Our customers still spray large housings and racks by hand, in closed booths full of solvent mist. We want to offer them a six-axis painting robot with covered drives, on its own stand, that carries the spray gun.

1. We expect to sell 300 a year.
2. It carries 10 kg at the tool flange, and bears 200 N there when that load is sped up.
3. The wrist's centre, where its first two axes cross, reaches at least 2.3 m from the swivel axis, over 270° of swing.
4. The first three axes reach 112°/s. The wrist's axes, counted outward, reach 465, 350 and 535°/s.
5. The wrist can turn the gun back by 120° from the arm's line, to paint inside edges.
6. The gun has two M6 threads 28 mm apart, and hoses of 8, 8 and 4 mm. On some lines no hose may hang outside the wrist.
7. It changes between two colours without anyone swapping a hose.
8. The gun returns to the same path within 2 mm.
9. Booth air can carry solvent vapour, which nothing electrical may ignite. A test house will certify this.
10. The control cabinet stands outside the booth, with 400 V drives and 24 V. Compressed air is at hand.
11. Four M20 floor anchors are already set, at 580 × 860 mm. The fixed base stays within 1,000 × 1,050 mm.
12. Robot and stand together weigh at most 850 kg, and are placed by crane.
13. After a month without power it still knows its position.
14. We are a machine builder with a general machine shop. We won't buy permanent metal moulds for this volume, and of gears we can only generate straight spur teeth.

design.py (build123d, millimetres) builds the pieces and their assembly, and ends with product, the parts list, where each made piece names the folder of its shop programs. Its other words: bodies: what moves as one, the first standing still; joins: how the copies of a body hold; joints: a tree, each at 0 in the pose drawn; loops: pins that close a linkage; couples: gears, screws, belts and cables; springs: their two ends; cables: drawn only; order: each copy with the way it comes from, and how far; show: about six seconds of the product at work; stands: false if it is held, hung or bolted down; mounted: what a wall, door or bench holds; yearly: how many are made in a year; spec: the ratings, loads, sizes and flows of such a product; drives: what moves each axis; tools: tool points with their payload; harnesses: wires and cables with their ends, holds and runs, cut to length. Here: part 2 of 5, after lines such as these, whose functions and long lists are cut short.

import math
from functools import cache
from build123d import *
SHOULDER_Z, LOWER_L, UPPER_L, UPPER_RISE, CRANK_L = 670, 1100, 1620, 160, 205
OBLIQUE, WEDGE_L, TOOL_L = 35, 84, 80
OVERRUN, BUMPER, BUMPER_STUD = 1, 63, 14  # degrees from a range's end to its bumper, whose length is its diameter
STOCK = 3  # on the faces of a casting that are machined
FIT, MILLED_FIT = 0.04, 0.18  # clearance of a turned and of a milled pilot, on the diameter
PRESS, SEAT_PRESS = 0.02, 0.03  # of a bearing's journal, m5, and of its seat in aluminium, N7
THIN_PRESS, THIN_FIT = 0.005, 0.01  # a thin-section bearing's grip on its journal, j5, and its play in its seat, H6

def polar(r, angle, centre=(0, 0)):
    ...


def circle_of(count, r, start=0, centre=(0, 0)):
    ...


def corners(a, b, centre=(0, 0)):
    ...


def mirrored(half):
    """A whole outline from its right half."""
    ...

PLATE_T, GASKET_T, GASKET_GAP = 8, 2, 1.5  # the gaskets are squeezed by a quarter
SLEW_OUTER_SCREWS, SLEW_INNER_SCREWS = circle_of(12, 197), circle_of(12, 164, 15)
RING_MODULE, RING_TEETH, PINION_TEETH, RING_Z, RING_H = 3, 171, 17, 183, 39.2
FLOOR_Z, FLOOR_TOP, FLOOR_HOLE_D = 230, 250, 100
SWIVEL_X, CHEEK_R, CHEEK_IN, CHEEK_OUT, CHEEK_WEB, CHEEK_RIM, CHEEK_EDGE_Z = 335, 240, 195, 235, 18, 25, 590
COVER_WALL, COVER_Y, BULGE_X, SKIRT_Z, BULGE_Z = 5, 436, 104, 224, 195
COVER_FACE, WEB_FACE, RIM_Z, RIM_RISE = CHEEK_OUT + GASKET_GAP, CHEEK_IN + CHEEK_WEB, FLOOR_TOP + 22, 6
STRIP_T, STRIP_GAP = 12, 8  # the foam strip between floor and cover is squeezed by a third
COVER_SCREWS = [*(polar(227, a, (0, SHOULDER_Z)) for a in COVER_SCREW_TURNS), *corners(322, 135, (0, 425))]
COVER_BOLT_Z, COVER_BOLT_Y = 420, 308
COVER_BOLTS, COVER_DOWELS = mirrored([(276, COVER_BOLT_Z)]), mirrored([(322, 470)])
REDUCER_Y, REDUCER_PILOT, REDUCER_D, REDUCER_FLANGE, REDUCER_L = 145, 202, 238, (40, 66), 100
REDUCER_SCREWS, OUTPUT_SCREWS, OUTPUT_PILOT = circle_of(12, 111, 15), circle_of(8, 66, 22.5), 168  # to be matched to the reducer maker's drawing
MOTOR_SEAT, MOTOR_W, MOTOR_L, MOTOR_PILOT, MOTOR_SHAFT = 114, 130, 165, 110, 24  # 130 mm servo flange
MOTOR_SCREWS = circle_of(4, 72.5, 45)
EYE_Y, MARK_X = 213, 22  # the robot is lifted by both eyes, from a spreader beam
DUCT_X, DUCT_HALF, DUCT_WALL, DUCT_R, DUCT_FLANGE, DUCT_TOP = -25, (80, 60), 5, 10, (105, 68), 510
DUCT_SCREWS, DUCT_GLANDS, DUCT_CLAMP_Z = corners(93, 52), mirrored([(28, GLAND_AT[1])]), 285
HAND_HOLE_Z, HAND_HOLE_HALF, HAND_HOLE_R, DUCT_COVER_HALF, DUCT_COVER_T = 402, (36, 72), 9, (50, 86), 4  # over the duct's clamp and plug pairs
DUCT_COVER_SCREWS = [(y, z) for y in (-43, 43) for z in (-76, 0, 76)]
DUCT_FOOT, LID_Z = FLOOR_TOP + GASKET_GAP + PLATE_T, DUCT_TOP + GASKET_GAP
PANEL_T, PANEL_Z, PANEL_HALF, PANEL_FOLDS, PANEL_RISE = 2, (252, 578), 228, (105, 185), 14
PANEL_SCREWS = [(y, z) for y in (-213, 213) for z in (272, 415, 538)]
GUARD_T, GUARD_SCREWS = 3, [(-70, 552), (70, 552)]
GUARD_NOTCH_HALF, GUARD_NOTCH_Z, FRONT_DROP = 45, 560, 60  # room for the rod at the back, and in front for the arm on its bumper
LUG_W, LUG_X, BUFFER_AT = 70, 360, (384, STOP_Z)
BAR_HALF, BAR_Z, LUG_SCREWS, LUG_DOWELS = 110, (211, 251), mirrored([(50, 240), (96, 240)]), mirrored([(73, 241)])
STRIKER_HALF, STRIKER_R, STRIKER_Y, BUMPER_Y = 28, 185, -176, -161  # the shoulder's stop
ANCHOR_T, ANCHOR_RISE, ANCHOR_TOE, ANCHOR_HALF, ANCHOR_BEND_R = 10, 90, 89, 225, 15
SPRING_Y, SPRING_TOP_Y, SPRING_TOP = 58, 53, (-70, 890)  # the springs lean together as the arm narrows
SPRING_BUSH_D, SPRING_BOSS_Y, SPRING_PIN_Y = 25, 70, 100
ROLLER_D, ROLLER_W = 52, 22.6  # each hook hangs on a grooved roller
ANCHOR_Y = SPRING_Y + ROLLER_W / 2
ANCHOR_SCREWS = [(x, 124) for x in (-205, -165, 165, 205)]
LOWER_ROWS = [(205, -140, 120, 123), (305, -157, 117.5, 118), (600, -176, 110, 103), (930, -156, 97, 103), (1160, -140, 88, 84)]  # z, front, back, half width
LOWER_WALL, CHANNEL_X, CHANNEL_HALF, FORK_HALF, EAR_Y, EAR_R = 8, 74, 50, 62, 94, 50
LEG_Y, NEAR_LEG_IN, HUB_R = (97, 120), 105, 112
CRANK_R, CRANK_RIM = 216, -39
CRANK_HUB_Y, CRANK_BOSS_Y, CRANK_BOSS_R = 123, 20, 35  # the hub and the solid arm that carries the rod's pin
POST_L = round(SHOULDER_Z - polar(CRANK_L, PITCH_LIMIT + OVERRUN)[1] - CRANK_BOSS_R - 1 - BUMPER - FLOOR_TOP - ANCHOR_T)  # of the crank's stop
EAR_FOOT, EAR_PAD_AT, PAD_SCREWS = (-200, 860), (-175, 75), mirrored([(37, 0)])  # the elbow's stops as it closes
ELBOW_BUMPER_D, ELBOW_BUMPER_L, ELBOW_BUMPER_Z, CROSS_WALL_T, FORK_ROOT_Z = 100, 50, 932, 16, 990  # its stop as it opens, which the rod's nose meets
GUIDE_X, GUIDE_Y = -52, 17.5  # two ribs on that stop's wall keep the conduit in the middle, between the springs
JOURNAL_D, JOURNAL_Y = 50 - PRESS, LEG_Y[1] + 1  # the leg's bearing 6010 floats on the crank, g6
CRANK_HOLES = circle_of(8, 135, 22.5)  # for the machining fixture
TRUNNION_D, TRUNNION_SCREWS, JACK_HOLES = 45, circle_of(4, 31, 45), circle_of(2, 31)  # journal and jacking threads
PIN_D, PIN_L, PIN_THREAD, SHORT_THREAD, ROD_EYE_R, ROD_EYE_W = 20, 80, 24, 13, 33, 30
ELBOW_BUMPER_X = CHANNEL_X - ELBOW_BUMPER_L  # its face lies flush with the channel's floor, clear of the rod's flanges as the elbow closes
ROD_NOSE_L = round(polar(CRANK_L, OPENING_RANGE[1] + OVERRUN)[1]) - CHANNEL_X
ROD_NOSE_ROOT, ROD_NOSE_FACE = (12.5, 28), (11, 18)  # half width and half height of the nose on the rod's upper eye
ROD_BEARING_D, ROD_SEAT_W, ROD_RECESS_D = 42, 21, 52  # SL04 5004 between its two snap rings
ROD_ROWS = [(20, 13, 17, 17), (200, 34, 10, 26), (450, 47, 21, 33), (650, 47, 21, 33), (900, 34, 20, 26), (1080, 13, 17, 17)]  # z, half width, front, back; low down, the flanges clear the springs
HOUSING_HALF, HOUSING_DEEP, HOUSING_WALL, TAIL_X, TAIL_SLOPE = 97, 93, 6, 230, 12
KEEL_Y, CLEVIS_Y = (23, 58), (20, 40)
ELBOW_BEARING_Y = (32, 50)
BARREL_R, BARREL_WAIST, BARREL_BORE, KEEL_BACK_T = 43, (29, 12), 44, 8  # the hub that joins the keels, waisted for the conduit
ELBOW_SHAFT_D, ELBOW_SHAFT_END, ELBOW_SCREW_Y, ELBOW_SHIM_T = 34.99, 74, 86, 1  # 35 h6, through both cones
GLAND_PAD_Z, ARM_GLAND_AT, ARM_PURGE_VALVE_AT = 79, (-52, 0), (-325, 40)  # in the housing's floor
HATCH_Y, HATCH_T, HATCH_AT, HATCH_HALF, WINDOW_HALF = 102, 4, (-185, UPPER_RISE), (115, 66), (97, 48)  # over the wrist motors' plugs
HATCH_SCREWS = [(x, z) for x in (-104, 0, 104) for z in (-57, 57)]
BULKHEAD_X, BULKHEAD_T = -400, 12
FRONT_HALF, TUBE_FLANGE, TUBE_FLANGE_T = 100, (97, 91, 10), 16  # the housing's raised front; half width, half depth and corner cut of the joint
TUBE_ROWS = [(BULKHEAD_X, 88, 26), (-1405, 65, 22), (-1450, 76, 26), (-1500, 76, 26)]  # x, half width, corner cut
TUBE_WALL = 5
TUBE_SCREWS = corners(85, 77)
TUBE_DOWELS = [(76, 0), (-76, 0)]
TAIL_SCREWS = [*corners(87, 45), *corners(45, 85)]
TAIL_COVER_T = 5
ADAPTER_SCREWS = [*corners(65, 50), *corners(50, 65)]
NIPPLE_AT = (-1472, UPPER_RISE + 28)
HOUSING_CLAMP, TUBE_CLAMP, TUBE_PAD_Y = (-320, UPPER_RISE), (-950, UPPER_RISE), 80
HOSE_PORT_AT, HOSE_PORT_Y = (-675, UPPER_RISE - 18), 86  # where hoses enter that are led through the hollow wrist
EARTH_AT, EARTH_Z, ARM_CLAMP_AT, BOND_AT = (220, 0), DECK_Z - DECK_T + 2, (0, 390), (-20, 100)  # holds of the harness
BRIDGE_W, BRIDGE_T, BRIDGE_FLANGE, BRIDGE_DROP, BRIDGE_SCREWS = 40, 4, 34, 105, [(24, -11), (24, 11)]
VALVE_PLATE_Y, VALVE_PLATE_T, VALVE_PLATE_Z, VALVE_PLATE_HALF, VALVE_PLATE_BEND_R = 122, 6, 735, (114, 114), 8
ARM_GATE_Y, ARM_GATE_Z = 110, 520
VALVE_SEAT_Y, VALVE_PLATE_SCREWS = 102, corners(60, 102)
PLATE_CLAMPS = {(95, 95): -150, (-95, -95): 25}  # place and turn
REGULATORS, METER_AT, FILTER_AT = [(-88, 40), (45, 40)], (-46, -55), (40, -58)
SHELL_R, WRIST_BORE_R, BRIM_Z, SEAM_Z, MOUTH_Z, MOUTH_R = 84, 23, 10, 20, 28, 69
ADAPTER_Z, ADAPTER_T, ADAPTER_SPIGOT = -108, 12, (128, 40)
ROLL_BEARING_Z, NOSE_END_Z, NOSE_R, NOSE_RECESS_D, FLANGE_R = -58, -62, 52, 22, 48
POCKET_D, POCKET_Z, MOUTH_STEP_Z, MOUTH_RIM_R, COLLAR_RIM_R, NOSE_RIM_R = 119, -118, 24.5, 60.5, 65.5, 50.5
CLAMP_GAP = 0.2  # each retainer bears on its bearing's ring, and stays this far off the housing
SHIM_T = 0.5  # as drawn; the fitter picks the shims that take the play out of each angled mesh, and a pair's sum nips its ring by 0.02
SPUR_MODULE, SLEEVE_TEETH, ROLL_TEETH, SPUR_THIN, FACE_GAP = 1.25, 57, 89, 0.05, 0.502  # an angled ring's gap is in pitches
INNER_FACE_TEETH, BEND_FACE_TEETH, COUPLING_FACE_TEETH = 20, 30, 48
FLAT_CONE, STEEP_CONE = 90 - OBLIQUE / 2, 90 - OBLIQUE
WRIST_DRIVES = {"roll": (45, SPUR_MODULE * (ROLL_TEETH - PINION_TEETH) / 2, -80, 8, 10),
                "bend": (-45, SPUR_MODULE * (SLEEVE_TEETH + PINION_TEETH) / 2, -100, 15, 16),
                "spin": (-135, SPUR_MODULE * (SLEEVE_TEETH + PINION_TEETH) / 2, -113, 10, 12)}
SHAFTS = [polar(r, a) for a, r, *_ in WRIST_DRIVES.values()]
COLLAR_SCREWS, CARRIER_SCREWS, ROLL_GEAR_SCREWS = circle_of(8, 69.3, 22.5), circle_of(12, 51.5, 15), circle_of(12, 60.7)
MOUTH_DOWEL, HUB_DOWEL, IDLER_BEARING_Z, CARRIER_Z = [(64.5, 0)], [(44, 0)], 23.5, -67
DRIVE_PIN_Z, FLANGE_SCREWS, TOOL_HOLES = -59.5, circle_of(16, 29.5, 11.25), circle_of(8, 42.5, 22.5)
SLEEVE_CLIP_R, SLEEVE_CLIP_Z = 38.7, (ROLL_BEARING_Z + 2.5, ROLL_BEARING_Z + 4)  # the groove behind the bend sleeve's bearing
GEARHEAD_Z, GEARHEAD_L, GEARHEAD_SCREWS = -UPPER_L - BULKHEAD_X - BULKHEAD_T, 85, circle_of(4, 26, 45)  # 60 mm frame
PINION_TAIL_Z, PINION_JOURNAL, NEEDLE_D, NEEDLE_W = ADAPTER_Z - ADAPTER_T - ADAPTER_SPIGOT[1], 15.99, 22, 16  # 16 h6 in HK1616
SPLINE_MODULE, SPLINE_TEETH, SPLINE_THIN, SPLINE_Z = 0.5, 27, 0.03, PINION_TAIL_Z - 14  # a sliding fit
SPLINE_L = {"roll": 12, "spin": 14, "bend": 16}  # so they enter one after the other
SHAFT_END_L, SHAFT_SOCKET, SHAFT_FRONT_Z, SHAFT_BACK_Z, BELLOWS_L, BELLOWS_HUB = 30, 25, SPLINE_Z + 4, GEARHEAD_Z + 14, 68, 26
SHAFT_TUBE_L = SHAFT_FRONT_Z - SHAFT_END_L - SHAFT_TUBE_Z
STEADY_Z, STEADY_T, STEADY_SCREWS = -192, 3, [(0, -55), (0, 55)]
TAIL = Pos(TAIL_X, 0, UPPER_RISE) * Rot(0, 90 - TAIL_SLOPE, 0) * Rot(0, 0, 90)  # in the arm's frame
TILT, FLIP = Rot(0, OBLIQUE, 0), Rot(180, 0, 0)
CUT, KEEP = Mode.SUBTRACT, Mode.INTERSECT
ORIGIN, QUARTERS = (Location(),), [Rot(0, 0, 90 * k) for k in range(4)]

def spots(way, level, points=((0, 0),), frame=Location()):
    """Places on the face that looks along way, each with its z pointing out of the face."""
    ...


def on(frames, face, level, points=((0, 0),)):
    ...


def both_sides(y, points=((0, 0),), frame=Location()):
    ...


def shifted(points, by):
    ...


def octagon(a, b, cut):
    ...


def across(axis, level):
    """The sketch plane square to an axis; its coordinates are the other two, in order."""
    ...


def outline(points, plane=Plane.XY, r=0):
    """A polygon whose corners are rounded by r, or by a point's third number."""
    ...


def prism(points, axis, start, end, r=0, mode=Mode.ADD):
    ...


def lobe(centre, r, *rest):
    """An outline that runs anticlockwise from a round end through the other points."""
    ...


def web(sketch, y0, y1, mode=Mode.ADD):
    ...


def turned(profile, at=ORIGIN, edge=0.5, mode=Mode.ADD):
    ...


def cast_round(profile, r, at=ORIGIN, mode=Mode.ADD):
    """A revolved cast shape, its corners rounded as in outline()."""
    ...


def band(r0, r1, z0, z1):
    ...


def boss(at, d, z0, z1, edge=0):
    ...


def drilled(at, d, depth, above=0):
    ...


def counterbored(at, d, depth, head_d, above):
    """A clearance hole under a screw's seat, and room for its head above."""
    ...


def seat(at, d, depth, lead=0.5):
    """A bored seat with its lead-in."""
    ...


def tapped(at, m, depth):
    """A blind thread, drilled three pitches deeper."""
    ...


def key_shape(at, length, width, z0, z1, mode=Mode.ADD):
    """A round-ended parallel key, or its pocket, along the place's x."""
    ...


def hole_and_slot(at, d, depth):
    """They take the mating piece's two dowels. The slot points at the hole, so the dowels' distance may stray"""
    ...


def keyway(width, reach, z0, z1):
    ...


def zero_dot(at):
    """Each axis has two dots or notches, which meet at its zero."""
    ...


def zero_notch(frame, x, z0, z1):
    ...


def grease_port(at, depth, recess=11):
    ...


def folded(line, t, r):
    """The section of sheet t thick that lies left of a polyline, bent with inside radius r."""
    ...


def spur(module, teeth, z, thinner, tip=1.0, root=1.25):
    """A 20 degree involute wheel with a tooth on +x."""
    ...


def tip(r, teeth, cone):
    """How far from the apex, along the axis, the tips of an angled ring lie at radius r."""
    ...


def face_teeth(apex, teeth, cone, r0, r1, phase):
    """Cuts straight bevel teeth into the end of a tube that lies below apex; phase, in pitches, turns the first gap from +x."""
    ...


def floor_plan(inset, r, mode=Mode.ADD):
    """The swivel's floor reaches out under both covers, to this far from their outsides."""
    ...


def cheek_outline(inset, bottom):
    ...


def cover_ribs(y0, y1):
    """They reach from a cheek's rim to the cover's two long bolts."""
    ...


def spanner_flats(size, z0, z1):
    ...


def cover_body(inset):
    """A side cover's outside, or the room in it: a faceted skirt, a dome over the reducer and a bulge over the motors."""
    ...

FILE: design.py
@cache
def cover_casting(stock=0):
    with BuildPart() as bosses:
        turned([(0, CHEEK_OUT - 2), (9, CHEEK_OUT - 2), (12, 330), (0, 330)], spots("-Y", 0, COVER_SCREWS + COVER_DOWELS), 0)
        turned([(0, CHEEK_OUT - 2), (9, CHEEK_OUT - 2), (10, COVER_BOLT_Y - 10), (13, COVER_BOLT_Y - 5), (13, 330), (0, 330)], spots("-Y", 0, COVER_BOLTS), 0)
    with BuildPart() as cover:
        add(cover_body(0))
        add(cover_body(COVER_WALL) - bosses.part, mode=CUT)
        face = -COVER_FACE + stock
        prism([(face, 1000), (face, SKIRT_Z), (-370, SKIRT_Z), (-406, BULGE_Z), (-460, BULGE_Z), (-460, 100), (0, 100), (0, 1000)], "X", -400, 400, mode=CUT)
    return cover.part


def make_side_cover():
    with BuildPart() as cover:
        add(cover_casting())
        tapped(spots("+Y", -COVER_FACE, COVER_SCREWS), 8, 17)
        drilled(spots("+Y", -COVER_FACE, COVER_DOWELS), 8.2, 17)
        counterbored(spots("-Y", -COVER_BOLT_Y, COVER_BOLTS), 9, COVER_BOLT_Y - COVER_FACE, 18, 20)
    return cover.part


def make_cover_gasket():
    with BuildPart() as gasket:
        web(cheek_outline(0, RIM_Z), -CHEEK_OUT - GASKET_T, -CHEEK_OUT)
        web(cheek_outline(CHEEK_RIM, FLOOR_Z), -CHEEK_OUT - GASKET_T, -CHEEK_OUT, CUT)
        cover_ribs(-CHEEK_OUT - GASKET_T, -CHEEK_OUT)
        drilled(spots("+Y", -CHEEK_OUT, COVER_SCREWS + COVER_BOLTS + COVER_DOWELS), 9, GASKET_T)
    return gasket.part


def make_skirt_seal():
    """It runs along the floor's edge, and up to both ends of the cover's gasket. Drawn as squeezed"""
    with BuildPart() as seal:
        floor_plan(COVER_WALL, 7)
        prism(band(-400, 400, RIM_RISE - CHEEK_OUT, 500), "Z", FLOOR_Z, RIM_Z, mode=CUT)
        for x in (-1, 1):
            prism(band(x * (SWIVEL_X - COVER_WALL - STRIP_GAP - 1), x * SWIVEL_X, -COVER_FACE, RIM_RISE - CHEEK_OUT), "Z", FLOOR_Z + 2, RIM_Z)
        floor_plan(COVER_WALL + STRIP_GAP, 4, CUT)
    return seal.part


PANEL_LINE = [(SWIVEL_X + x, y) for y, x in mirrored([(PANEL_HALF, 0), (PANEL_FOLDS[1], 0), (PANEL_FOLDS[0], PANEL_RISE)])]
GUARD_LINE = [(SWIVEL_X + PANEL_RISE, 538), (SWIVEL_X + PANEL_RISE, PANEL_Z[1] + 4), (285, PANEL_Z[1] + 4), (245, 545)]
ANCHOR_LINE = [(ANCHOR_Y, SHOULDER_Z + ANCHOR_RISE + 22), (ANCHOR_Y, FLOOR_TOP), (SPRING_Y + ANCHOR_TOE, FLOOR_TOP)]


def make_panel():
    with BuildPart() as panel:
        prism(folded(PANEL_LINE, PANEL_T, 3), "Z", *PANEL_Z)
        drilled(spots("+X", SWIVEL_X + 20, PANEL_SCREWS + GUARD_SCREWS), 7, 30)
    return panel.part


def make_front_panel():
    with BuildPart() as panel:
        add(make_panel())
        prism(corners(CHEEK_IN, FRONT_DROP, (0, PANEL_Z[1])), "X", SWIVEL_X - 5, SWIVEL_X + 20, mode=CUT)
        drilled(spots("+X", SWIVEL_X + 20, shifted(GUARD_SCREWS, (0, -FRONT_DROP))), 7, 30)
    return panel.part


def make_splash_guard():
    with BuildPart() as guard:
        prism(folded(GUARD_LINE, GUARD_T, 4), "Y", -184, 184)
        for side in (-1, 1):
            prism(band(SWIVEL_X - 3, 400, side * 95, side * 200), "Z", 500, 600, mode=CUT)
        prism(band(200, SWIVEL_X, -GUARD_NOTCH_HALF, GUARD_NOTCH_HALF), "Z", 500, 600, mode=CUT)
        prism(band(-GUARD_NOTCH_HALF, GUARD_NOTCH_HALF, GUARD_NOTCH_Z, 600), "X", SWIVEL_X, 400, 8, CUT)  # the notch runs on through the bend
        drilled(spots("+X", SWIVEL_X + PANEL_RISE, GUARD_SCREWS), 7, GUARD_T)
    return guard.part


def make_stop_bar():
    with BuildPart() as bar:
        prism(band(SWIVEL_X, LUG_X, *BAR_Z), "Y", -BAR_HALF, BAR_HALF)
        counterbored(spots("+X", LUG_X - 11, LUG_SCREWS), 11, 14, 17, 11)
        hole_and_slot(spots("+X", LUG_X, LUG_DOWELS), 8, LUG_X - SWIVEL_X)
    return bar.part


def make_stop_lug():
    with BuildPart() as lug:
        prism([(LUG_X, BAR_Z[1] - 5, 0), (LUG_X, 146, 4), (424, 146), (424, 214, 10), (378, BAR_Z[1] - 5, 10)], "Y", -LUG_W / 2, LUG_W / 2, 14)
        tapped(both_sides(LUG_W / 2, [BUFFER_AT]), 8, 16)
    return lug.part


def make_spring_anchor():
    with BuildPart() as anchor:
        prism(folded(ANCHOR_LINE, ANCHOR_T, ANCHOR_BEND_R), "X", -ANCHOR_HALF, ANCHOR_HALF)
        eye = (0, SHOULDER_Z + ANCHOR_RISE)
        web(lobe(eye, 21, *mirrored([(-65, 420), (-ANCHOR_HALF, 315), (-ANCHOR_HALF, FLOOR_Z)])), 0, 200, KEEP)
        drilled(spots("-Y", ANCHOR_Y, [eye]), PIN_D, ANCHOR_T)
        drilled(spots("+Z", FLOOR_TOP + ANCHOR_T, ANCHOR_SCREWS), 13.5, ANCHOR_T)
        for at in spots("+Z", FLOOR_TOP, mirrored(SLEW_INNER_SCREWS[1:2])):
            key_shape(at, 60, 22, 0, ANCHOR_T, CUT)
    return anchor.part


BRIDGE_LINE = [(BRIDGE_FLANGE, 0), (0, 0), (0, -BRIDGE_DROP - 12)]


def make_cable_bridge():
    """One hangs from the foot's deck and one from the swivel, each with a clamp for the harness."""
    with BuildPart() as bridge:
        prism(folded(BRIDGE_LINE, BRIDGE_T, BRIDGE_T), "Y", -BRIDGE_W / 2, BRIDGE_W / 2)
        drilled(spots("+Z", 0, BRIDGE_SCREWS), 6.6, BRIDGE_T)
        drilled(spots("-X", 0, [(0, -BRIDGE_DROP)]), 6.6, BRIDGE_T)
    return bridge.part


def make_duct():
    """It closes the hole in the swivel's floor, and leads the cables and the purge air from the foot to three conduits."""
    with BuildPart() as duct:
        for inset, mode in ((0, Mode.ADD), (DUCT_WALL, CUT)):
            prism(corners(*(half - inset for half in DUCT_HALF)), "Z", DUCT_FOOT, DUCT_TOP - PLATE_T, DUCT_R - inset, mode)
        drilled(spots("-X", -DUCT_HALF[0], DUCT_GLANDS), 32, DUCT_WALL)  # M32 x 1.5
        drilled(spots("+X", DUCT_HALF[0], [(0, DUCT_CLAMP_Z)]), 6.6, DUCT_WALL)
        prism(corners(*HAND_HOLE_HALF, (0, HAND_HOLE_Z)), "X", 0, DUCT_HALF[0], HAND_HOLE_R, CUT)
        drilled(spots("+X", DUCT_HALF[0], shifted(DUCT_COVER_SCREWS, (0, HAND_HOLE_Z))), 5, DUCT_WALL)  # M5
    return duct.part


def hand_hole_plate(t):
    prism(corners(*DUCT_COVER_HALF), "Z", 0, t, 8)
    drilled(spots("+Z", t, DUCT_COVER_SCREWS), 5.5, t)


def make_duct_cover():
    with BuildPart() as cover:
        hand_hole_plate(DUCT_COVER_T)
    return cover.part


def make_duct_cover_gasket():
    with BuildPart() as gasket:
        hand_hole_plate(GASKET_T)
        prism(corners(*HAND_HOLE_HALF), "Z", 0, GASKET_T, HAND_HOLE_R, CUT)
    return gasket.part


def duct_plate(t, hollow=True):
    with BuildPart() as plate:
        prism(corners(*DUCT_FLANGE), "Z", 0, t, 10)
        drilled(spots("+Z", t, DUCT_SCREWS), 6.6, t)
        if hollow:
            prism(corners(*(half - DUCT_WALL for half in DUCT_HALF)), "Z", 0, t, DUCT_R - DUCT_WALL, CUT)
        else:
            drilled(spots("+Z", t), 32, t)  # M32 x 1.5
    return plate.part


def make_duct_flange():
    return duct_plate(PLATE_T)


def make_duct_gasket():
    return duct_plate(GASKET_T)


def make_duct_lid():
    return duct_plate(PLATE_T, hollow=False)


def make_stop_post():
    with BuildPart() as post:
        turned([(0, -26), (6, -26, 1.2), (6, -3, 0), (4.8, -3), (4.8, 0), (18, 0), (18, POST_L), (0, POST_L)])  # M12
        tapped(spots("+Z", POST_L), 10, BUMPER_STUD + 2)
        spanner_flats(30, POST_L - 12, POST_L)
    return post.part


def make_motor_flange():
    with BuildPart() as flange:
        r, top = REDUCER_D / 2, REDUCER_FLANGE[1] + 10
        turned([(REDUCER_PILOT / 2, REDUCER_FLANGE[1]), (r, REDUCER_FLANGE[1]), (r, top), (101, top), (101, MOTOR_SEAT, 3), (MOTOR_PILOT / 2, MOTOR_SEAT),
                (MOTOR_PILOT / 2, REDUCER_L + 1), (96, REDUCER_L + 1), (96, top - 4), (REDUCER_PILOT / 2, top - 4)])
        drilled(spots("+Z", top, REDUCER_SCREWS), 9, 10)
        drilled(spots("+Z", MOTOR_SEAT, MOTOR_SCREWS), 8, 14)  # M8
    return flange.part


# ================================================================ vertical arm, crank and rod
def lower_section(z, front, back, half, inset):
    """The vertical arm's section: its sides are crowned for draft, and its back has a channel for the rod."""
    w = half - inset
    side = [(front + inset, w + 0.025 * front, 20 - inset), (0, w, 0), (back - inset, w - 0.025 * back, 14 - inset),
            (back - inset, CHANNEL_HALF + 6 + inset, 4), (CHANNEL_X - inset, CHANNEL_HALF + inset, 4)]
    return outline(side + [(x, -y, r) for x, y, r in reversed(side)], across("Z", z))


@cache
def lower_skin():
    with BuildPart() as skin:
        loft([lower_section(*row, 0) for row in LOWER_ROWS], ruled=True)
        x, rise = VALVE_PLATE_SCREWS[0]
        for z in (VALVE_PLATE_Z - rise, VALVE_PLATE_Z + rise):  # low ribs outside take the valve plates' threads, so the walls are plain beside the springs
            loft([outline(corners(VALVE_SEAT_Y + 4 - k, 14 - k, (0, z)), across("X", level)) for level, k in ((-x - 12, 2), (0, 0), (x + 12, 2))], ruled=True)
    return skin.part


@cache
def lower_casting(stock=0):
    pocket = ELBOW_BUMPER_D / 2 + 4  # the elbow's bumper lies in a pocket of the channel, on a wall that spans the arm and a shelf behind it
    shelf = ELBOW_BUMPER_Z - pocket
    with BuildPart() as room:
        loft([lower_section(*row, LOWER_WALL) for row in LOWER_ROWS], ruled=True)
        prism([(-200, 100), (200, 100), (200, FORK_ROOT_Z), (-100, FORK_ROOT_Z), (-200, 830)], "Y", -200, 200, mode=KEEP)
        drilled(both_sides(120, [SPRING_TOP]), 44, 120 - SPRING_BOSS_Y)
        prism(band(ELBOW_BUMPER_X - CROSS_WALL_T, ELBOW_BUMPER_X, shelf - LOWER_WALL, FORK_ROOT_Z), "Y", -120, 120, mode=CUT)
        prism(band(ELBOW_BUMPER_X, 120, shelf - LOWER_WALL, FORK_ROOT_Z), "Y", -pocket - 12, pocket + 12, mode=CUT)
    with BuildPart() as arm:
        add(lower_skin())
        web(lobe((0, LOWER_L), EAR_R, EAR_FOOT, (-200, 215), (40, 215), (150, 330), (150, 800)), -200, 200, KEEP)
        add(room.part, mode=CUT)
        for side in (-1, 1):
            prism(band(GUIDE_X, ELBOW_BUMPER_X, side * GUIDE_Y, side * (GUIDE_Y + LOWER_WALL)), "Z", shelf - LOWER_WALL, FORK_ROOT_Z, 3)
        prism(band(-pocket, pocket, shelf, LOWER_L), "X", ELBOW_BUMPER_X, 120, 10, CUT)
        prism([(-200, 925), (-90, 925), (20, FORK_ROOT_Z - 2), (200, FORK_ROOT_Z - 2), (200, 1200), (-200, 1200)], "Y", -FORK_HALF, FORK_HALF, mode=CUT)
        prism(band(-93, 93, 150, 350), "X", 30, 200, 20, CUT)  # the springs swing through the back
        for side in (-1, 1):
            prism(corners(16, 60, (side * SPRING_Y, 230)), "X", -200, -100, 12, CUT)
        boss(both_sides(0, [(0, LOWER_L)]), 88, FORK_HALF + 5, EAR_Y + stock)
        web(lobe((0, 0), HUB_R, (34, 262), (-126, 262)), -124, -NEAR_LEG_IN)
        prism(corners(STRIKER_HALF, 35, (0, STRIKER_R)), "Y", STRIKER_Y, -120, 3)
        turned([(0, 120), (HUB_R - 6, 120), (94, REDUCER_Y + 4 + STOCK), (0, REDUCER_Y + 4 + STOCK)], spots("-Y", 0), 0)
        web(lobe((0, 0), 56, (34, 262), (-126, 262)), LEG_Y[0], LEG_Y[1] - 3)
        boss(spots("+Y", 0), 100, LEG_Y[0] + 2, LEG_Y[1] + stock)
        prism(corners(10, 30, (0, ARM_GATE_Z)), "Y", ARM_GATE_Y - 6, ARM_GATE_Y + stock)  # pad of the gate
        drilled(spots("-Y", -160), 90, 60)
        drilled(spots("+Y", 130), 70, 40)
    return arm.part


EAR_SLANT = math.degrees(math.atan2(LOWER_L - EAR_FOOT[1], -EAR_FOOT[0]) + math.asin(EAR_R / math.dist(EAR_FOOT, (0, LOWER_L))))
PAD_SEATS = spots("+Z", EAR_R, [(EAR_PAD_AT[0], side * EAR_PAD_AT[1]) for side in (-1, 1)], Pos(0, 0, LOWER_L) * Rot(0, -EAR_SLANT, 0))
ELBOW_BUMPER_SEAT = spots("+X", ELBOW_BUMPER_X, [(0, ELBOW_BUMPER_Z)])[0]


def make_vertical_arm():
    with BuildPart() as arm:
        add(lower_casting())
        drilled(spots("-Y", -REDUCER_Y - 4), 2 * HUB_R, 0, 2 * STOCK)
        seat(spots("-Y", -REDUCER_Y - 4), OUTPUT_PILOT, 4)
        drilled(spots("-Y", -REDUCER_Y, OUTPUT_SCREWS), 13.5, REDUCER_Y - NEAR_LEG_IN)
        seat(spots("+Y", LEG_Y[1]), 80 - SEAT_PRESS, 16)  # bearing 6010
        seat(both_sides(EAR_Y, [(0, LOWER_L)]), TRUNNION_D, EAR_Y - FORK_HALF)
        tapped(both_sides(EAR_Y, shifted(TRUNNION_SCREWS, (0, LOWER_L))), 6, 16)
        counterbored(both_sides(SPRING_PIN_Y, [SPRING_TOP]), SPRING_BUSH_D, 32, 34, 5)
        drilled(spots("+X", CHANNEL_X, [ARM_CLAMP_AT]), 6.6, LOWER_WALL + 1)
        tapped(on(PAD_SEATS, "+Z", 0, PAD_SCREWS), 6, 11)
        drilled([ELBOW_BUMPER_SEAT], 12, CROSS_WALL_T)  # M12
        zero_dot(spots("+Z", STRIKER_R + 35, [(MARK_X, STRIKER_Y + 5)]))
        pads = both_sides(VALVE_SEAT_Y, shifted(VALVE_PLATE_SCREWS, (0, VALVE_PLATE_Z)))
        drilled(pads, 18, 0, 5)
        drilled(pads, 6, 10)  # M6
    return arm.part


@cache
def crank_casting():
    """A dished disc on the far reducer, with a solid arm out to the boss of the rod's pin; z runs inward from the reducer's face."""
    with BuildPart() as crank:
        hub, rim = REDUCER_Y - CRANK_HUB_Y, CRANK_RIM - STOCK
        prism([(78, -2), (116, -2), (124, -16), (138, -16), (152, rim), (CRANK_L, rim), (CRANK_L - 3, 17), (78, 17)], "Y", -50, 50)
        prism(mirrored([(42, rim), (39, 17)]), "X", 0, CRANK_R, mode=KEEP)
        cast_round([(0, -4 - STOCK), (94, -4 - STOCK), (98, 4, 4), (150, 0, 20), (197, -18, 10), (202, rim), (CRANK_R, rim), (CRANK_R - 1, -24, 4), (209, -21, 3),
                    (205, -6, 14), (154, 13, 30), (92, hub - 3), (84, hub + STOCK), (30 + STOCK, hub + STOCK), (29 + STOCK, hub + 19 + STOCK), (0, hub + 19 + STOCK)], 0)
        cast_round([(0, rim), (38, rim), (CRANK_BOSS_R, 20), (24, REDUCER_Y - CRANK_BOSS_Y + STOCK), (0, REDUCER_Y - CRANK_BOSS_Y + STOCK)], 0, [Pos(CRANK_L, 0)])
    return crank.part


def make_crank():
    with BuildPart() as crank:
        add(crank_casting())
        hub, shoulder, r = REDUCER_Y - CRANK_HUB_Y, REDUCER_Y - JOURNAL_Y, JOURNAL_D / 2
        prism(corners(300, 300), "Z", CRANK_RIM, REDUCER_Y - CRANK_BOSS_Y, mode=KEEP)
        drilled(spots("-Z", -4), 210, 0, 2 * STOCK)
        turned([(29, hub), (100, hub), (100, hub + 30), (0, hub + 30), (0, hub + 19), (r - 0.5, hub + 19), (r, hub + 18.5), (r, shoulder), (29, shoulder)], edge=0, mode=CUT)
        seat(spots("-Z", -4), OUTPUT_PILOT, 4)
        drilled(spots("+Z", hub, CRANK_HOLES), 9, 30)
        counterbored(spots("+Z", hub - 12, OUTPUT_SCREWS), 13.5, 10, 20, 12)
        pin = spots("+Z", REDUCER_Y - CRANK_BOSS_Y, [(CRANK_L, 0)])
        tapped(pin, 16, 68)
        seat(pin, PIN_D, 42)
        zero_dot(spots("+Y", CRANK_R - 2, [(MARK_X, CRANK_RIM + 6)]))
    return crank.part


def rod_section(z, half, front, back):
    return outline([(back, half - 2), (0, half, 0), (-front, half - 2), (-front, 2 - half), (0, -half, 0), (back, 2 - half)], across("Z", z), 5)


@cache
def rod_channel():
    with BuildPart() as channel:
        loft([outline([(back - 8, half - 9), (-40, half - 11), (-40, 11 - half), (back - 8, 9 - half)], across("Z", z), 3)
              for z, half, _, back in ((45, 16, 0, 10), *ROD_ROWS[1:-1], (LOWER_L - 45, 16, 0, 10))], ruled=True)
    return channel.part


@cache
def rod_casting(stock=0):
    """A fish-bellied channel, open toward the arm, with an eye at each end; the upper eye has a nose for the elbow's bumper."""
    with BuildPart() as rod:
        loft([rod_section(*row) for row in ROD_ROWS], ruled=True)
        add(rod_channel(), mode=CUT)
        crown = 0.03 * ROD_EYE_R * bool(stock)
        turned([(0, -ROD_EYE_W / 2 - stock - crown), (ROD_EYE_R, -ROD_EYE_W / 2 - stock), (ROD_EYE_R, ROD_EYE_W / 2 + stock), (0, ROD_EYE_W / 2 + stock + crown)],
               spots("+Y", 0, [(0, 0), (0, LOWER_L)]), 0)
        loft([outline(corners(*half, (0, LOWER_L)), across("X", x), 4) for x, half in ((0, ROD_NOSE_ROOT), (-ROD_NOSE_L, ROD_NOSE_FACE))], ruled=True)
    return rod.part


def make_rod():
    with BuildPart() as rod:
        add(rod_casting())
        eyes = [(0, 0), (0, LOWER_L)]
        drilled(both_sides(ROD_SEAT_W / 2, eyes), ROD_RECESS_D, 0, ROD_EYE_W)
        seat(spots("-Y", -ROD_SEAT_W / 2, eyes), ROD_BEARING_D - PRESS, ROD_SEAT_W)
    return rod.part


def pin(length, thread=PIN_THREAD):
    """A headed pin with two flats and an M16 end."""
    r = PIN_D / 2 - 0.01
    with BuildPart() as part:
        turned([(0, -length - thread), (8, -length - thread, 1.5), (8, -length - 3, 0), (6.5, -length - 3), (6.5, -length + 1), (r, -length + 1), (r, 0), (15, 0), (15, 9), (0, 9)])
        spanner_flats(24, 2, 9)
    return part.part


def make_rod_pin():
    return pin(PIN_L)


def make_spring_pin():
    return pin(2 * SPRING_PIN_Y)


def make_anchor_pin():
    return pin(ROLLER_W + ANCHOR_T, SHORT_THREAD)


def make_spring_spacer():
    return plain(band(10.5, 12.5, ROLLER_W / 2 - SPRING_TOP_Y, SPRING_TOP_Y - ROLLER_W / 2))


def make_spring_bush():
    """It places an upper roller from the arm's spot face, wherever the core has left the boss."""
    return plain(band(PIN_D / 2, (SPRING_BUSH_D - FIT) / 2, SPRING_TOP_Y + ROLLER_W / 2, SPRING_PIN_Y), 0.3)


def make_rod_spacer():
    with BuildPart() as spacer:
        turned(band(PIN_D / 2 + 0.1, 13.5, ROD_EYE_W / 2, CLEVIS_Y[0]))
    return spacer.part


ELBOW_PILOT_R = (TRUNNION_D - FIT) / 2  # it lies in an ear, the seal runs on it, and its end bears on a cone
ELBOW_FLANGE = [(ELBOW_PILOT_R, ELBOW_BEARING_Y[1], 1), (ELBOW_PILOT_R, EAR_Y), (40, EAR_Y), (40, EAR_Y + 8, 2)]


def elbow_flange_holes():
    counterbored(spots("+Z", EAR_Y + 4, TRUNNION_SCREWS), 6.6, 4, 11, 4)
    drilled(spots("+Z", EAR_Y + 8, JACK_HOLES), 6, 8)  # M6


def elbow_shaft_blank():
    r = ELBOW_SHAFT_D / 2
    return plain([(0, -ELBOW_SHAFT_END), (r, -ELBOW_SHAFT_END, 1.5), (r, ELBOW_BEARING_Y[1]), *ELBOW_FLANGE, (0, EAR_Y + 8)], 0.5)


def make_elbow_shaft():
    """It runs from the near ear through both cones into the trunnion of the far ear."""
    with BuildPart() as shaft:
        add(elbow_shaft_blank())
        elbow_flange_holes()
        tapped(spots("-Z", -ELBOW_SHAFT_END), 16, 32)
    return shaft.part


def make_trunnion():
    """A cup on the shaft's end. Its screw clamps cones, spacer and shim solid, so the preload closes through the hub and not through the ears."""
    with BuildPart() as trunnion:
        floor = ELBOW_SHAFT_END + 2
        turned([(17.5, ELBOW_BEARING_Y[1]), *ELBOW_FLANGE, (13, EAR_Y + 8), (13, ELBOW_SCREW_Y), (8.75, ELBOW_SCREW_Y), (8.75, floor), (17.5, floor)])
        elbow_flange_holes()
    return trunnion.part


def make_elbow_spacer():
    return plain(band(17.6, BARREL_BORE / 2 - 1, -ELBOW_BEARING_Y[0], ELBOW_BEARING_Y[0] - ELBOW_SHIM_T), 0.3)


VALVE_PLATE_LINE = mirrored([(VALVE_PLATE_HALF[0] + 4, -20), (VALVE_PLATE_HALF[0] + 4, 0)])[::-1]
LONG_FOOT, SHORT_FOOT = [(0, -42), (0, 42)], [(-33, 0), (33, 0)]

VALVE_SCREWS = [p for at in REGULATORS for p in shifted(LONG_FOOT, at)] + [p for at in (METER_AT, FILTER_AT) for p in shifted(SHORT_FOOT, at)]


def make_valve_plate():
    with BuildPart() as plate:
        prism(folded(VALVE_PLATE_LINE, VALVE_PLATE_T, VALVE_PLATE_BEND_R), "Y", -VALVE_PLATE_HALF[1], VALVE_PLATE_HALF[1])
        drilled(spots("+Z", VALVE_PLATE_T, VALVE_PLATE_SCREWS), 6.6, VALVE_PLATE_T)
        drilled(spots("+Z", VALVE_PLATE_T, VALVE_SCREWS), 5, VALVE_PLATE_T)  # M5
        drilled(spots("+Z", VALVE_PLATE_T, PLATE_CLAMPS), 6, VALVE_PLATE_T)  # M6
    return plate.part


# ================================================================ horizontal arm
def arm_section(x, half, deep, cut, inset=0):
    """Eight sides about the arm's axis; top and bottom are crowned for draft."""
    a, b, c = half - inset, deep - inset, cut - 0.6 * inset
    crown = 0.025 * (a - c)
    return outline(shifted(mirrored([(0, -b, 0), (a - c, crown - b), (a, c - b), (a, b - c), (a - c, b - crown), (0, b, 0)]), (0, UPPER_RISE)), across("X", x), 12 - inset)


def beyond_tail(offset, mode=CUT):
    extrude(outline(corners(200, 200), Plane(TAIL).offset(offset)), 200, mode=mode)


@cache
def housing_skin(stock=0):
    with BuildPart() as skin:
        front = BULKHEAD_X + BULKHEAD_T
        rows = [(front - 6, *TUBE_FLANGE), (front + 4, *TUBE_FLANGE), *((x, FRONT_HALF, HOUSING_DEEP, TUBE_FLANGE[2]) for x in (-345, -262)),
                *((x, HOUSING_HALF, HOUSING_DEEP, 18) for x in (-236, 300))]
        loft([arm_section(*row) for row in rows], ruled=True)
        loft([outline(corners(HATCH_HALF[0] + k, HATCH_HALF[1] + k, HATCH_AT), across("Y", y), 12) for k, y in ((2, HOUSING_HALF - 2), (1, HATCH_Y + stock))], ruled=True)
        prism(corners(200, 400), "X", front - 20, front - stock, mode=CUT)
        beyond_tail(stock)
    return skin.part


@cache
def housing_casting(stock=0):
    with BuildPart() as room:
        rows = [(BULKHEAD_X + BULKHEAD_T + 12, 89, 89, 25), (-345, HOUSING_HALF, HOUSING_DEEP, 18), (300, HOUSING_HALF, HOUSING_DEEP, 18)]
        loft([arm_section(*row, HOUSING_WALL) for row in rows], ruled=True)
        beyond_tail(-18)
        extrude(outline(octagon(78, 76, 14), Plane(TAIL).offset(-30), 8), 50)
        prism(corners(68, 68, (0, UPPER_RISE)), "X", BULKHEAD_X - 10, -350, 8)
        prism(corners(*WINDOW_HALF, HATCH_AT), "Y", 80, HATCH_Y + 10, 10)
        drilled(spots("+Z", GLAND_PAD_Z, [ARM_GLAND_AT, ARM_PURGE_VALVE_AT]), 50, 19)
    with BuildPart() as housing:
        add(housing_skin(stock))
        floor = UPPER_RISE - HOUSING_DEEP + 4
        for side in (-1, 1):
            web(lobe((0, 0), 48, (170, floor), (-250, floor)), side * (KEEL_Y[1] - 14), side * (KEEL_Y[1] - 3))
            web(lobe((CRANK_L, 0), 26, (240, floor), (140, floor)), side * (CLEVIS_Y[0] + 2), side * (CLEVIS_Y[1] - 2))
        waist, half = BARREL_WAIST
        turned([(0, 0), (waist, 0), (waist, half), (BARREL_R, KEEL_Y[0]), (BARREL_R, KEEL_Y[1] + stock), (0, KEEL_Y[1] + stock)], both_sides(0), 0)
        prism(folded([polar(waist - 2, -57), (166, floor)], KEEL_BACK_T, 0), "Y", 13 - KEEL_Y[1], KEEL_Y[1] - 13)  # the keels' closed back
        drilled(both_sides(KEEL_Y[1] + stock), BARREL_BORE - 2 * stock, KEEL_Y[1] + stock)
        boss(both_sides(0, [(CRANK_L, 0)]), 36, CLEVIS_Y[0] - stock, CLEVIS_Y[1] + stock)
        add(room.part, mode=CUT)
    return housing.part


def make_arm_housing():
    with BuildPart() as housing:
        add(housing_casting())
        seat(both_sides(KEEL_Y[1]), 62 - SEAT_PRESS, KEEL_Y[1] - ELBOW_BEARING_Y[0])  # bearing 32007 and its seal
        drilled(both_sides(ELBOW_BEARING_Y[0]), 54, 3)
        seat(both_sides(CLEVIS_Y[1], [(CRANK_L, 0)]), PIN_D, 20)
        face = BULKHEAD_X + BULKHEAD_T
        tapped(spots("-X", face, shifted(TUBE_SCREWS, (0, UPPER_RISE))), 8, 19)
        hole_and_slot(spots("-X", face, shifted(TUBE_DOWELS, (0, UPPER_RISE))), 8, 12)
        tapped(spots("+Z", 0, TAIL_SCREWS, TAIL), 6, 12)
        drilled(spots("+Y", HATCH_Y, [HOUSING_CLAMP, BOND_AT, *shifted(HATCH_SCREWS, HATCH_AT)]), 6, 12)  # M6
        drilled(spots("+Z", GLAND_PAD_Z, [ARM_GLAND_AT]), 32, 15)  # M32 x 1.5
        drilled(spots("+Z", GLAND_PAD_Z, [ARM_PURGE_VALVE_AT]), 20, 15)  # M20 x 1.5
    return housing.part


def make_hatch():
    with BuildPart() as hatch:
        prism(corners(*HATCH_HALF), "Z", GASKET_GAP, GASKET_GAP + HATCH_T, 11)
        drilled(spots("+Z", 10, HATCH_SCREWS), 6.6, 10)
    return hatch.part


def make_hatch_gasket():
    with BuildPart() as gasket:
        prism(corners(*HATCH_HALF), "Z", 0, GASKET_T, 11)
        prism(corners(*WINDOW_HALF), "Z", 0, GASKET_T, 10, CUT)
        drilled(spots("+Z", 10, HATCH_SCREWS), 6.6, 10)
    return gasket.part


def make_tail_cover():
    with BuildPart() as cover:
        prism(octagon(HOUSING_HALF - 1, HOUSING_DEEP + 1, 18), "Z", GASKET_GAP, GASKET_GAP + TAIL_COVER_T, 12)
        drilled(spots("+Z", 10, TAIL_SCREWS), 6.6, 10)
    return cover.part


def make_tail_gasket():
    with BuildPart() as gasket:
        prism(octagon(HOUSING_HALF - 1, HOUSING_DEEP + 1, 18), "Z", 0, GASKET_T, 12)
        prism(octagon(78, 76, 14), "Z", 0, GASKET_T, 8, CUT)
        drilled(spots("+Z", 10, TAIL_SCREWS), 6.6, 10)
    return gasket.part


@cache
def tube_skin(stock=0):
    with BuildPart() as skin:
        ends = [stock, 0, 0, -stock]
        loft([arm_section(x + more, half, half, cut) for (x, half, cut), more in zip(TUBE_ROWS, ends)], ruled=True)
        loft([arm_section(x, *TUBE_FLANGE) for x in (BULKHEAD_X + stock, BULKHEAD_X - TUBE_FLANGE_T)], ruled=True)
        turned([(0, -7), (26, -7), (24, 0), (0, 0)], spots("+Y", TUBE_PAD_Y, [TUBE_CLAMP]), 0)
        turned([(0, -7), (32, -7), (31 - stock / 7, stock), (0, stock)], spots("+Y", HOSE_PORT_Y, [HOSE_PORT_AT]), 0)
    return skin.part


@cache
def tube_casting(stock=0):
    with BuildPart() as tube:
        add(tube_skin(stock))
        rows = [(BULKHEAD_X - 22, 87, 26), TUBE_ROWS[1], (-1450, 74, 28), (-1478, 74, 30)]
        loft([arm_section(x, half, half, cut, TUBE_WALL) for x, half, cut in rows], ruled=True, mode=CUT)
        prism(shifted(octagon(67, 67, 8), (0, UPPER_RISE)), "X", BULKHEAD_X - 30, BULKHEAD_X + 10, 6, CUT)
        drilled(spots("-X", TUBE_ROWS[-1][0], [(0, UPPER_RISE)]), ADAPTER_SPIGOT[0] + 4, 30, 10)
        for _, y in STEADY_SCREWS:
            prism(corners(10, 8, (y, UPPER_RISE)), "X", -UPPER_L - STEADY_Z, -UPPER_L - STEADY_Z + 20, 3)
    return tube.part


ADAPTER_DOWELS = [(58, 58), (-58, -58)]


def make_arm_tube():
    with BuildPart() as tube:
        add(tube_casting())
        axis, end = (0, UPPER_RISE), TUBE_ROWS[-1][0]
        drilled(spots("+X", BULKHEAD_X, shifted(TUBE_SCREWS, axis)), 9, TUBE_FLANGE_T)
        tapped(spots("-X", -UPPER_L - STEADY_Z, [(y, UPPER_RISE) for _, y in STEADY_SCREWS]), 6, 12)
        drilled(spots("+X", BULKHEAD_X, shifted(TUBE_DOWELS, axis)), 8, 22)
        tapped(spots("-X", end, shifted(ADAPTER_SCREWS, axis)), 6, 16)
        drilled(spots("-X", end, shifted(ADAPTER_DOWELS, axis)), 5, 14)
        drilled(both_sides(TUBE_ROWS[-1][1], [NIPPLE_AT]) + spots("+Y", TUBE_PAD_Y, [TUBE_CLAMP]), 6, 12)  # M6
        seat(spots("+Y", HOSE_PORT_Y, [HOSE_PORT_AT]), 2 * WRIST_BORE_R, 12)
    return tube.part


BULKHEAD_DOWELS = [p[::-1] for p in TUBE_DOWELS]


def make_bulkhead():
    """In the wrist's frame."""
    with BuildPart() as bulkhead:
        front = GEARHEAD_Z + BULKHEAD_T
        prism(octagon(TUBE_FLANGE[1] - 1, TUBE_FLANGE[0], TUBE_FLANGE[2]), "Z", GEARHEAD_Z, front, 12)
        seat(spots("-Z", GEARHEAD_Z, SHAFTS), 40, BULKHEAD_T)
        counterbored(spots("+Z", front - 5, [p for shaft in SHAFTS for p in shifted(GEARHEAD_SCREWS, shaft)]), 5.5, 7, 9.5, 5)
        drilled(spots("+Z", front, [p[::-1] for p in TUBE_SCREWS]), 9, BULKHEAD_T)
        hole_and_slot(spots("+Z", front, BULKHEAD_DOWELS), 8, BULKHEAD_T)
    return bulkhead.part


def make_shaft_tube():
    with BuildPart() as tube:
        turned(band(8, 10, 0, SHAFT_TUBE_L), edge=0)
    return tube.part


def spline_bore():
    return spur(SPLINE_MODULE, SPLINE_TEETH, 0, -SPLINE_THIN, tip=1.25, root=0.5)


def make_shaft_end():
    with BuildPart() as end:
        top = SHAFT_END_L + SHAFT_SOCKET
        turned([(6.25, 0, 2), (12, 0, 1.5), (12, top), (10.03, top), (10.03, SHAFT_END_L), (6.25, SHAFT_END_L, 0)])
        extrude(spline_bore(), SHAFT_END_L, dir=(0, 0, 1), mode=CUT)
    return end.part


def make_steady_plate():
    """It holds the three shafts within 0.5 of their places while the wrist's pinions enter them, and leaves the wrist's bore open."""
    with BuildPart() as plate:
        turned(band(WRIST_BORE_R, 62, STEADY_Z, STEADY_Z + STEADY_T), edge=0)
        drilled(spots("-Z", STEADY_Z, SHAFTS), 25, STEADY_T)
        drilled(spots("-Z", STEADY_Z, STEADY_SCREWS), 6.2, STEADY_T)
    return plate.part


# ================================================================ wrist
# Angled rings: apex, teeth, pitch cone, inner and outer radius, phase. Their teeth are ball-milled, not generated
SLEEVE_RING = (Location(), INNER_FACE_TEETH, FLAT_CONE, WRIST_BORE_R, 30, 0.5)
IDLER_FLAT_RING = (FLIP, INNER_FACE_TEETH, FLAT_CONE, WRIST_BORE_R, 30, 0)
IDLER_STEEP_RING = (Pos(0, 0, WEDGE_L), INNER_FACE_TEETH, STEEP_CONE, WRIST_BORE_R, 30, 0.25)
BEND_RING = (Location(), BEND_FACE_TEETH, FLAT_CONE, 34.5, 43, 0.5)
HUB_RING = (FLIP, BEND_FACE_TEETH, FLAT_CONE, 34.5, 43, 0)
COUPLING_RING = (Pos(0, 0, WEDGE_L), COUPLING_FACE_TEETH, STEEP_CONE, 54.5, 61, 0.25)


def crest(ring):
    """The two ends of an angled ring's tip line, in the order of a turned profile."""
    apex, teeth, cone, r0, r1, _ = ring
    points = [(r, (apex * Pos(0, 0, -tip(r, teeth, cone))).position.Z) for r in (r1, r0)]
    return points[::-1] if apex is FLIP else points


def make_adapter_plate():
    with BuildPart() as plate:
        back = ADAPTER_Z - ADAPTER_T
        prism(octagon(76, 76, 26), "Z", back, ADAPTER_Z, 12)
        boss(ORIGIN, ADAPTER_SPIGOT[0], PINION_TAIL_Z, back + 3, 1)
        drilled(spots("+Z", ADAPTER_Z), 2 * WRIST_BORE_R, ADAPTER_Z - PINION_TAIL_Z)
        seat(spots("+Z", ADAPTER_Z), POCKET_D, ADAPTER_Z - POCKET_Z)
        seat(spots("+Z", POCKET_Z), 62 + PRESS, 7)  # bearing 61710, floating
        drilled(spots("+Z", POCKET_Z, SHAFTS), 18, POCKET_Z - PINION_TAIL_Z)
        seat(spots("+Z", POCKET_Z, SHAFTS) + spots("-Z", PINION_TAIL_Z, SHAFTS), NEEDLE_D - PRESS, NEEDLE_W)
        drilled(spots("+Z", ADAPTER_Z, ADAPTER_SCREWS), 6.6, ADAPTER_T)
        hole_and_slot(spots("+Z", ADAPTER_Z, ADAPTER_DOWELS), 5, ADAPTER_T)
        drilled(spots("+Z", ADAPTER_Z, COLLAR_DOWELS), 4, ADAPTER_T)
        counterbored(spots("-Z", back + 7, COLLAR_SCREWS), 4.5, 5, 8, 7)
    return plate.part


def wrist_pinion(drive):
    """Nose cone, spline, the hob's run-out, circlip groove, the journal on which the needles run, thrust collar, neck and teeth."""
    _, _, z, _, width = WRIST_DRIVES[drive]
    r, end, clip, collar = PINION_JOURNAL / 2, SPLINE_Z - SPLINE_L[drive], PINION_TAIL_Z - 1, POCKET_Z + 1
    back = collar if drive == "spin" else z
    neck = [(9.02, collar)] if drive == "spin" else [(9.5, collar), (9.5, collar + 3), (7.5, collar + 3, 1.5), (7.5, z, 1.5), (9.02, z)]
    with BuildPart() as pinion:
        cast_round([(0, end - 8), (4, end - 8), (6, end), (6, clip - 3), (r - 0.7, clip - 3), (r, clip - 2.3), (r, clip - 1.1), (7.6, clip - 1.1), (7.6, clip), (r, clip),
                    (r, collar, 1), *neck, (neck[-1][0], z + 1), (0, z + 1)], 0)
        extrude(spur(SPUR_MODULE, PINION_TEETH, back, SPUR_THIN), z + width - back, dir=(0, 0, 1))
        extrude(spur(SPLINE_MODULE, SPLINE_TEETH, end, SPLINE_THIN), SPLINE_L[drive], dir=(0, 0, 1))
    return pinion.part


def make_roll_pinion():
    return wrist_pinion("roll")


def make_bend_pinion():
    return wrist_pinion("bend")


def make_spin_pinion():
    return wrist_pinion("spin")


COLLAR_DOWELS = circle_of(2, 69.3)
COLLAR_PORT, SHELL_PORT, WEDGE_PORT, NOSE_PORT = spots("-Y", -70.5, [(0, -88)]), spots("-Y", -71, [(0, -20)]), spots("+X", 79, [(0, 46)]), spots("-Y", -64, [(0, -20)])


def make_collar():
    with BuildPart() as collar:
        z = ROLL_BEARING_Z
        rim = COLLAR_RIM_R - 0.06
        turned([(64.8, ADAPTER_Z), (74, ADAPTER_Z), (74, z + 5), (rim, z + 5), (rim, z + 8 - CLAMP_GAP), (63, z + 8 - CLAMP_GAP), (63, z), (60, z), (60, z - 3), (64.8, z - 3)])
        grease_port(COLLAR_PORT, 6)
        drilled(spots("+Z", z + 8, COLLAR_SCREWS), 4.5, 60)
        hole_and_slot(spots("-Z", ADAPTER_Z, COLLAR_DOWELS), 4, 10)
    return collar.part


def make_collar_cap():
    with BuildPart() as cap:
        z = ROLL_BEARING_Z + 8
        lip = z - 3 + CLAMP_GAP
        turned([(60, z), (COLLAR_RIM_R, z), (COLLAR_RIM_R, lip), (74, lip), (74, z + 8, 1.5), (62, z + 8), (62, z + 3), (60, z + 3)])
        zero_notch(Location(), -74, z, z + 8)
        drilled(spots("+Z", z + 8, COLLAR_SCREWS), 4, 11)  # M4
    return cap.part


def make_seal_track():
    return plain(band(55 - PRESS / 2, 58, ROLL_BEARING_Z + 8, ROLL_BEARING_Z + 16), 0.5)


def shim(bore, outside):
    return plain(band(bore / 2 + 0.15, outside / 2 - 0.15, 0, SHIM_T))


def make_sleeve_shim():
    return shim(90, 96)


def make_spin_shim():
    return shim(55, 60)


def make_ring_shim():
    return shim(70, 76)


def make_coupling_shim():
    return shim(109, 116)


def make_gear_carrier():
    with BuildPart() as carrier:
        z, pilot, spigot = ROLL_BEARING_Z, (96 - FIT) / 2, (115 - FIT) / 2
        turned([(45, CARRIER_Z - 2.5), (spigot, CARRIER_Z - 2.5), (spigot, CARRIER_Z), (64, CARRIER_Z), (64, z - 4), (58, z - 4), (58, z), (pilot, z),
                (pilot, z + 4 - SHIM_T), (45, z + 4 - SHIM_T)])
        counterbored(spots("-Z", CARRIER_Z + 1, CARRIER_SCREWS), 3.4, 8, 6, 4)
        drilled(spots("-Z", CARRIER_Z, ROLL_GEAR_SCREWS), 3, 5)  # M3
    return carrier.part


def roll_gear_teeth():
    return spur(SPUR_MODULE, ROLL_TEETH, WRIST_DRIVES["roll"][2], -SPUR_THIN, tip=1.25, root=0.85)


def make_roll_gear():
    with BuildPart() as gear:
        z = WRIST_DRIVES["roll"][2]
        boss(ORIGIN, 128, z, CARRIER_Z, 0.5)
        seat(spots("+Z", CARRIER_Z), 115, 3)
        extrude(roll_gear_teeth(), 12, dir=(0, 0, 1), mode=CUT)
        drilled(spots("-Z", z, ROLL_GEAR_SCREWS), 3.2, CARRIER_Z - z)
    return gear.part


def make_bend_sleeve():
    with BuildPart() as sleeve:
        bore = (68 + THIN_FIT) / 2
        turned([(bore, -65), (40, -65), (40, -46), (43, -46), *crest(BEND_RING), (34.5, -20), (bore, -21), (bore, -36), (32, -36), (32, -53), (bore, -53)])  # 80 h5
        turned(band(SLEEVE_CLIP_R, 41, *SLEEVE_CLIP_Z), edge=0, mode=CUT)
        face_teeth(*BEND_RING)
        drilled(on(QUARTERS, "+X", 41, [(0, DRIVE_PIN_Z)]), 5, 15)
    return sleeve.part


def make_bend_gear():
    with BuildPart() as gear:
        _, _, z, _, width = WRIST_DRIVES["bend"]
        spigot = (68 - THIN_FIT) / 2
        turned([(0, z), (32, z, 0), (32, -65), (spigot, -65, 0), (spigot, -53), (0, -53)])
        extrude(spur(SPUR_MODULE, SLEEVE_TEETH, z, SPUR_THIN), width, dir=(0, 0, 1))
        seat(spots("+Z", -53), 56, 50)
        drilled(on(QUARTERS, "+X", 41, [(0, DRIVE_PIN_Z)]), 5, 15)
    return gear.part


def make_spin_sleeve():
    with BuildPart() as sleeve:
        (_, _, z, _, width), r, journal, tail = WRIST_DRIVES["spin"], (55 - FIT) / 2, (55 + THIN_PRESS) / 2, (50 + THIN_PRESS) / 2
        turned([(WRIST_BORE_R, POCKET_Z - 6), (tail, POCKET_Z - 6), (tail, POCKET_Z), (r, POCKET_Z), (r, z - 2.15, 0), (26, z - 2.15), (26, z), (r, z, 0), (r, -38), (journal, -37),
                (journal, SHIM_T - 22), (30, SHIM_T - 22), *crest(SLEEVE_RING)])
        face_teeth(*SLEEVE_RING)
        key_shape(spots("+X", 27.5, [(0, z + width / 2)])[0], width + 4, 4, -2.5, 1, CUT)
    return sleeve.part


def make_spin_gear():
    with BuildPart() as gear:
        _, _, z, _, width = WRIST_DRIVES["spin"]
        extrude(spur(SPUR_MODULE, SLEEVE_TEETH, z, SPUR_THIN), width, dir=(0, 0, 1))
        seat(spots("+Z", z + width), 55, width)
        keyway(4, 29.3, z, z + width)
    return gear.part


def oblique_mouth(bore_r, end_z, stock):
    """The slanted end that the first shell and the nose share, and the passage that leads to it."""
    cast_round([(0, BRIM_Z), (SHELL_R - 2, BRIM_Z), (SHELL_R, BRIM_Z + 3), (SHELL_R, SEAM_Z + stock), (MOUTH_R + stock, SEAM_Z + stock), (MOUTH_R + stock, MOUTH_Z + stock), (0, MOUTH_Z + stock)], 0, [TILT])
    with BuildPart() as passage:
        boss(ORIGIN, 2 * bore_r, end_z - 5, 60)
        split(bisect_by=Plane(TILT).offset(-1), keep=Keep.BOTTOM)
        boss([TILT], 110, -1, MOUTH_Z + 5)
    add(passage.part, mode=CUT)


# What is turned on the outside of the castings' ends
SHELL_END, NOSE_END = ROLL_BEARING_Z + CLAMP_GAP, NOSE_END_Z + CLAMP_GAP
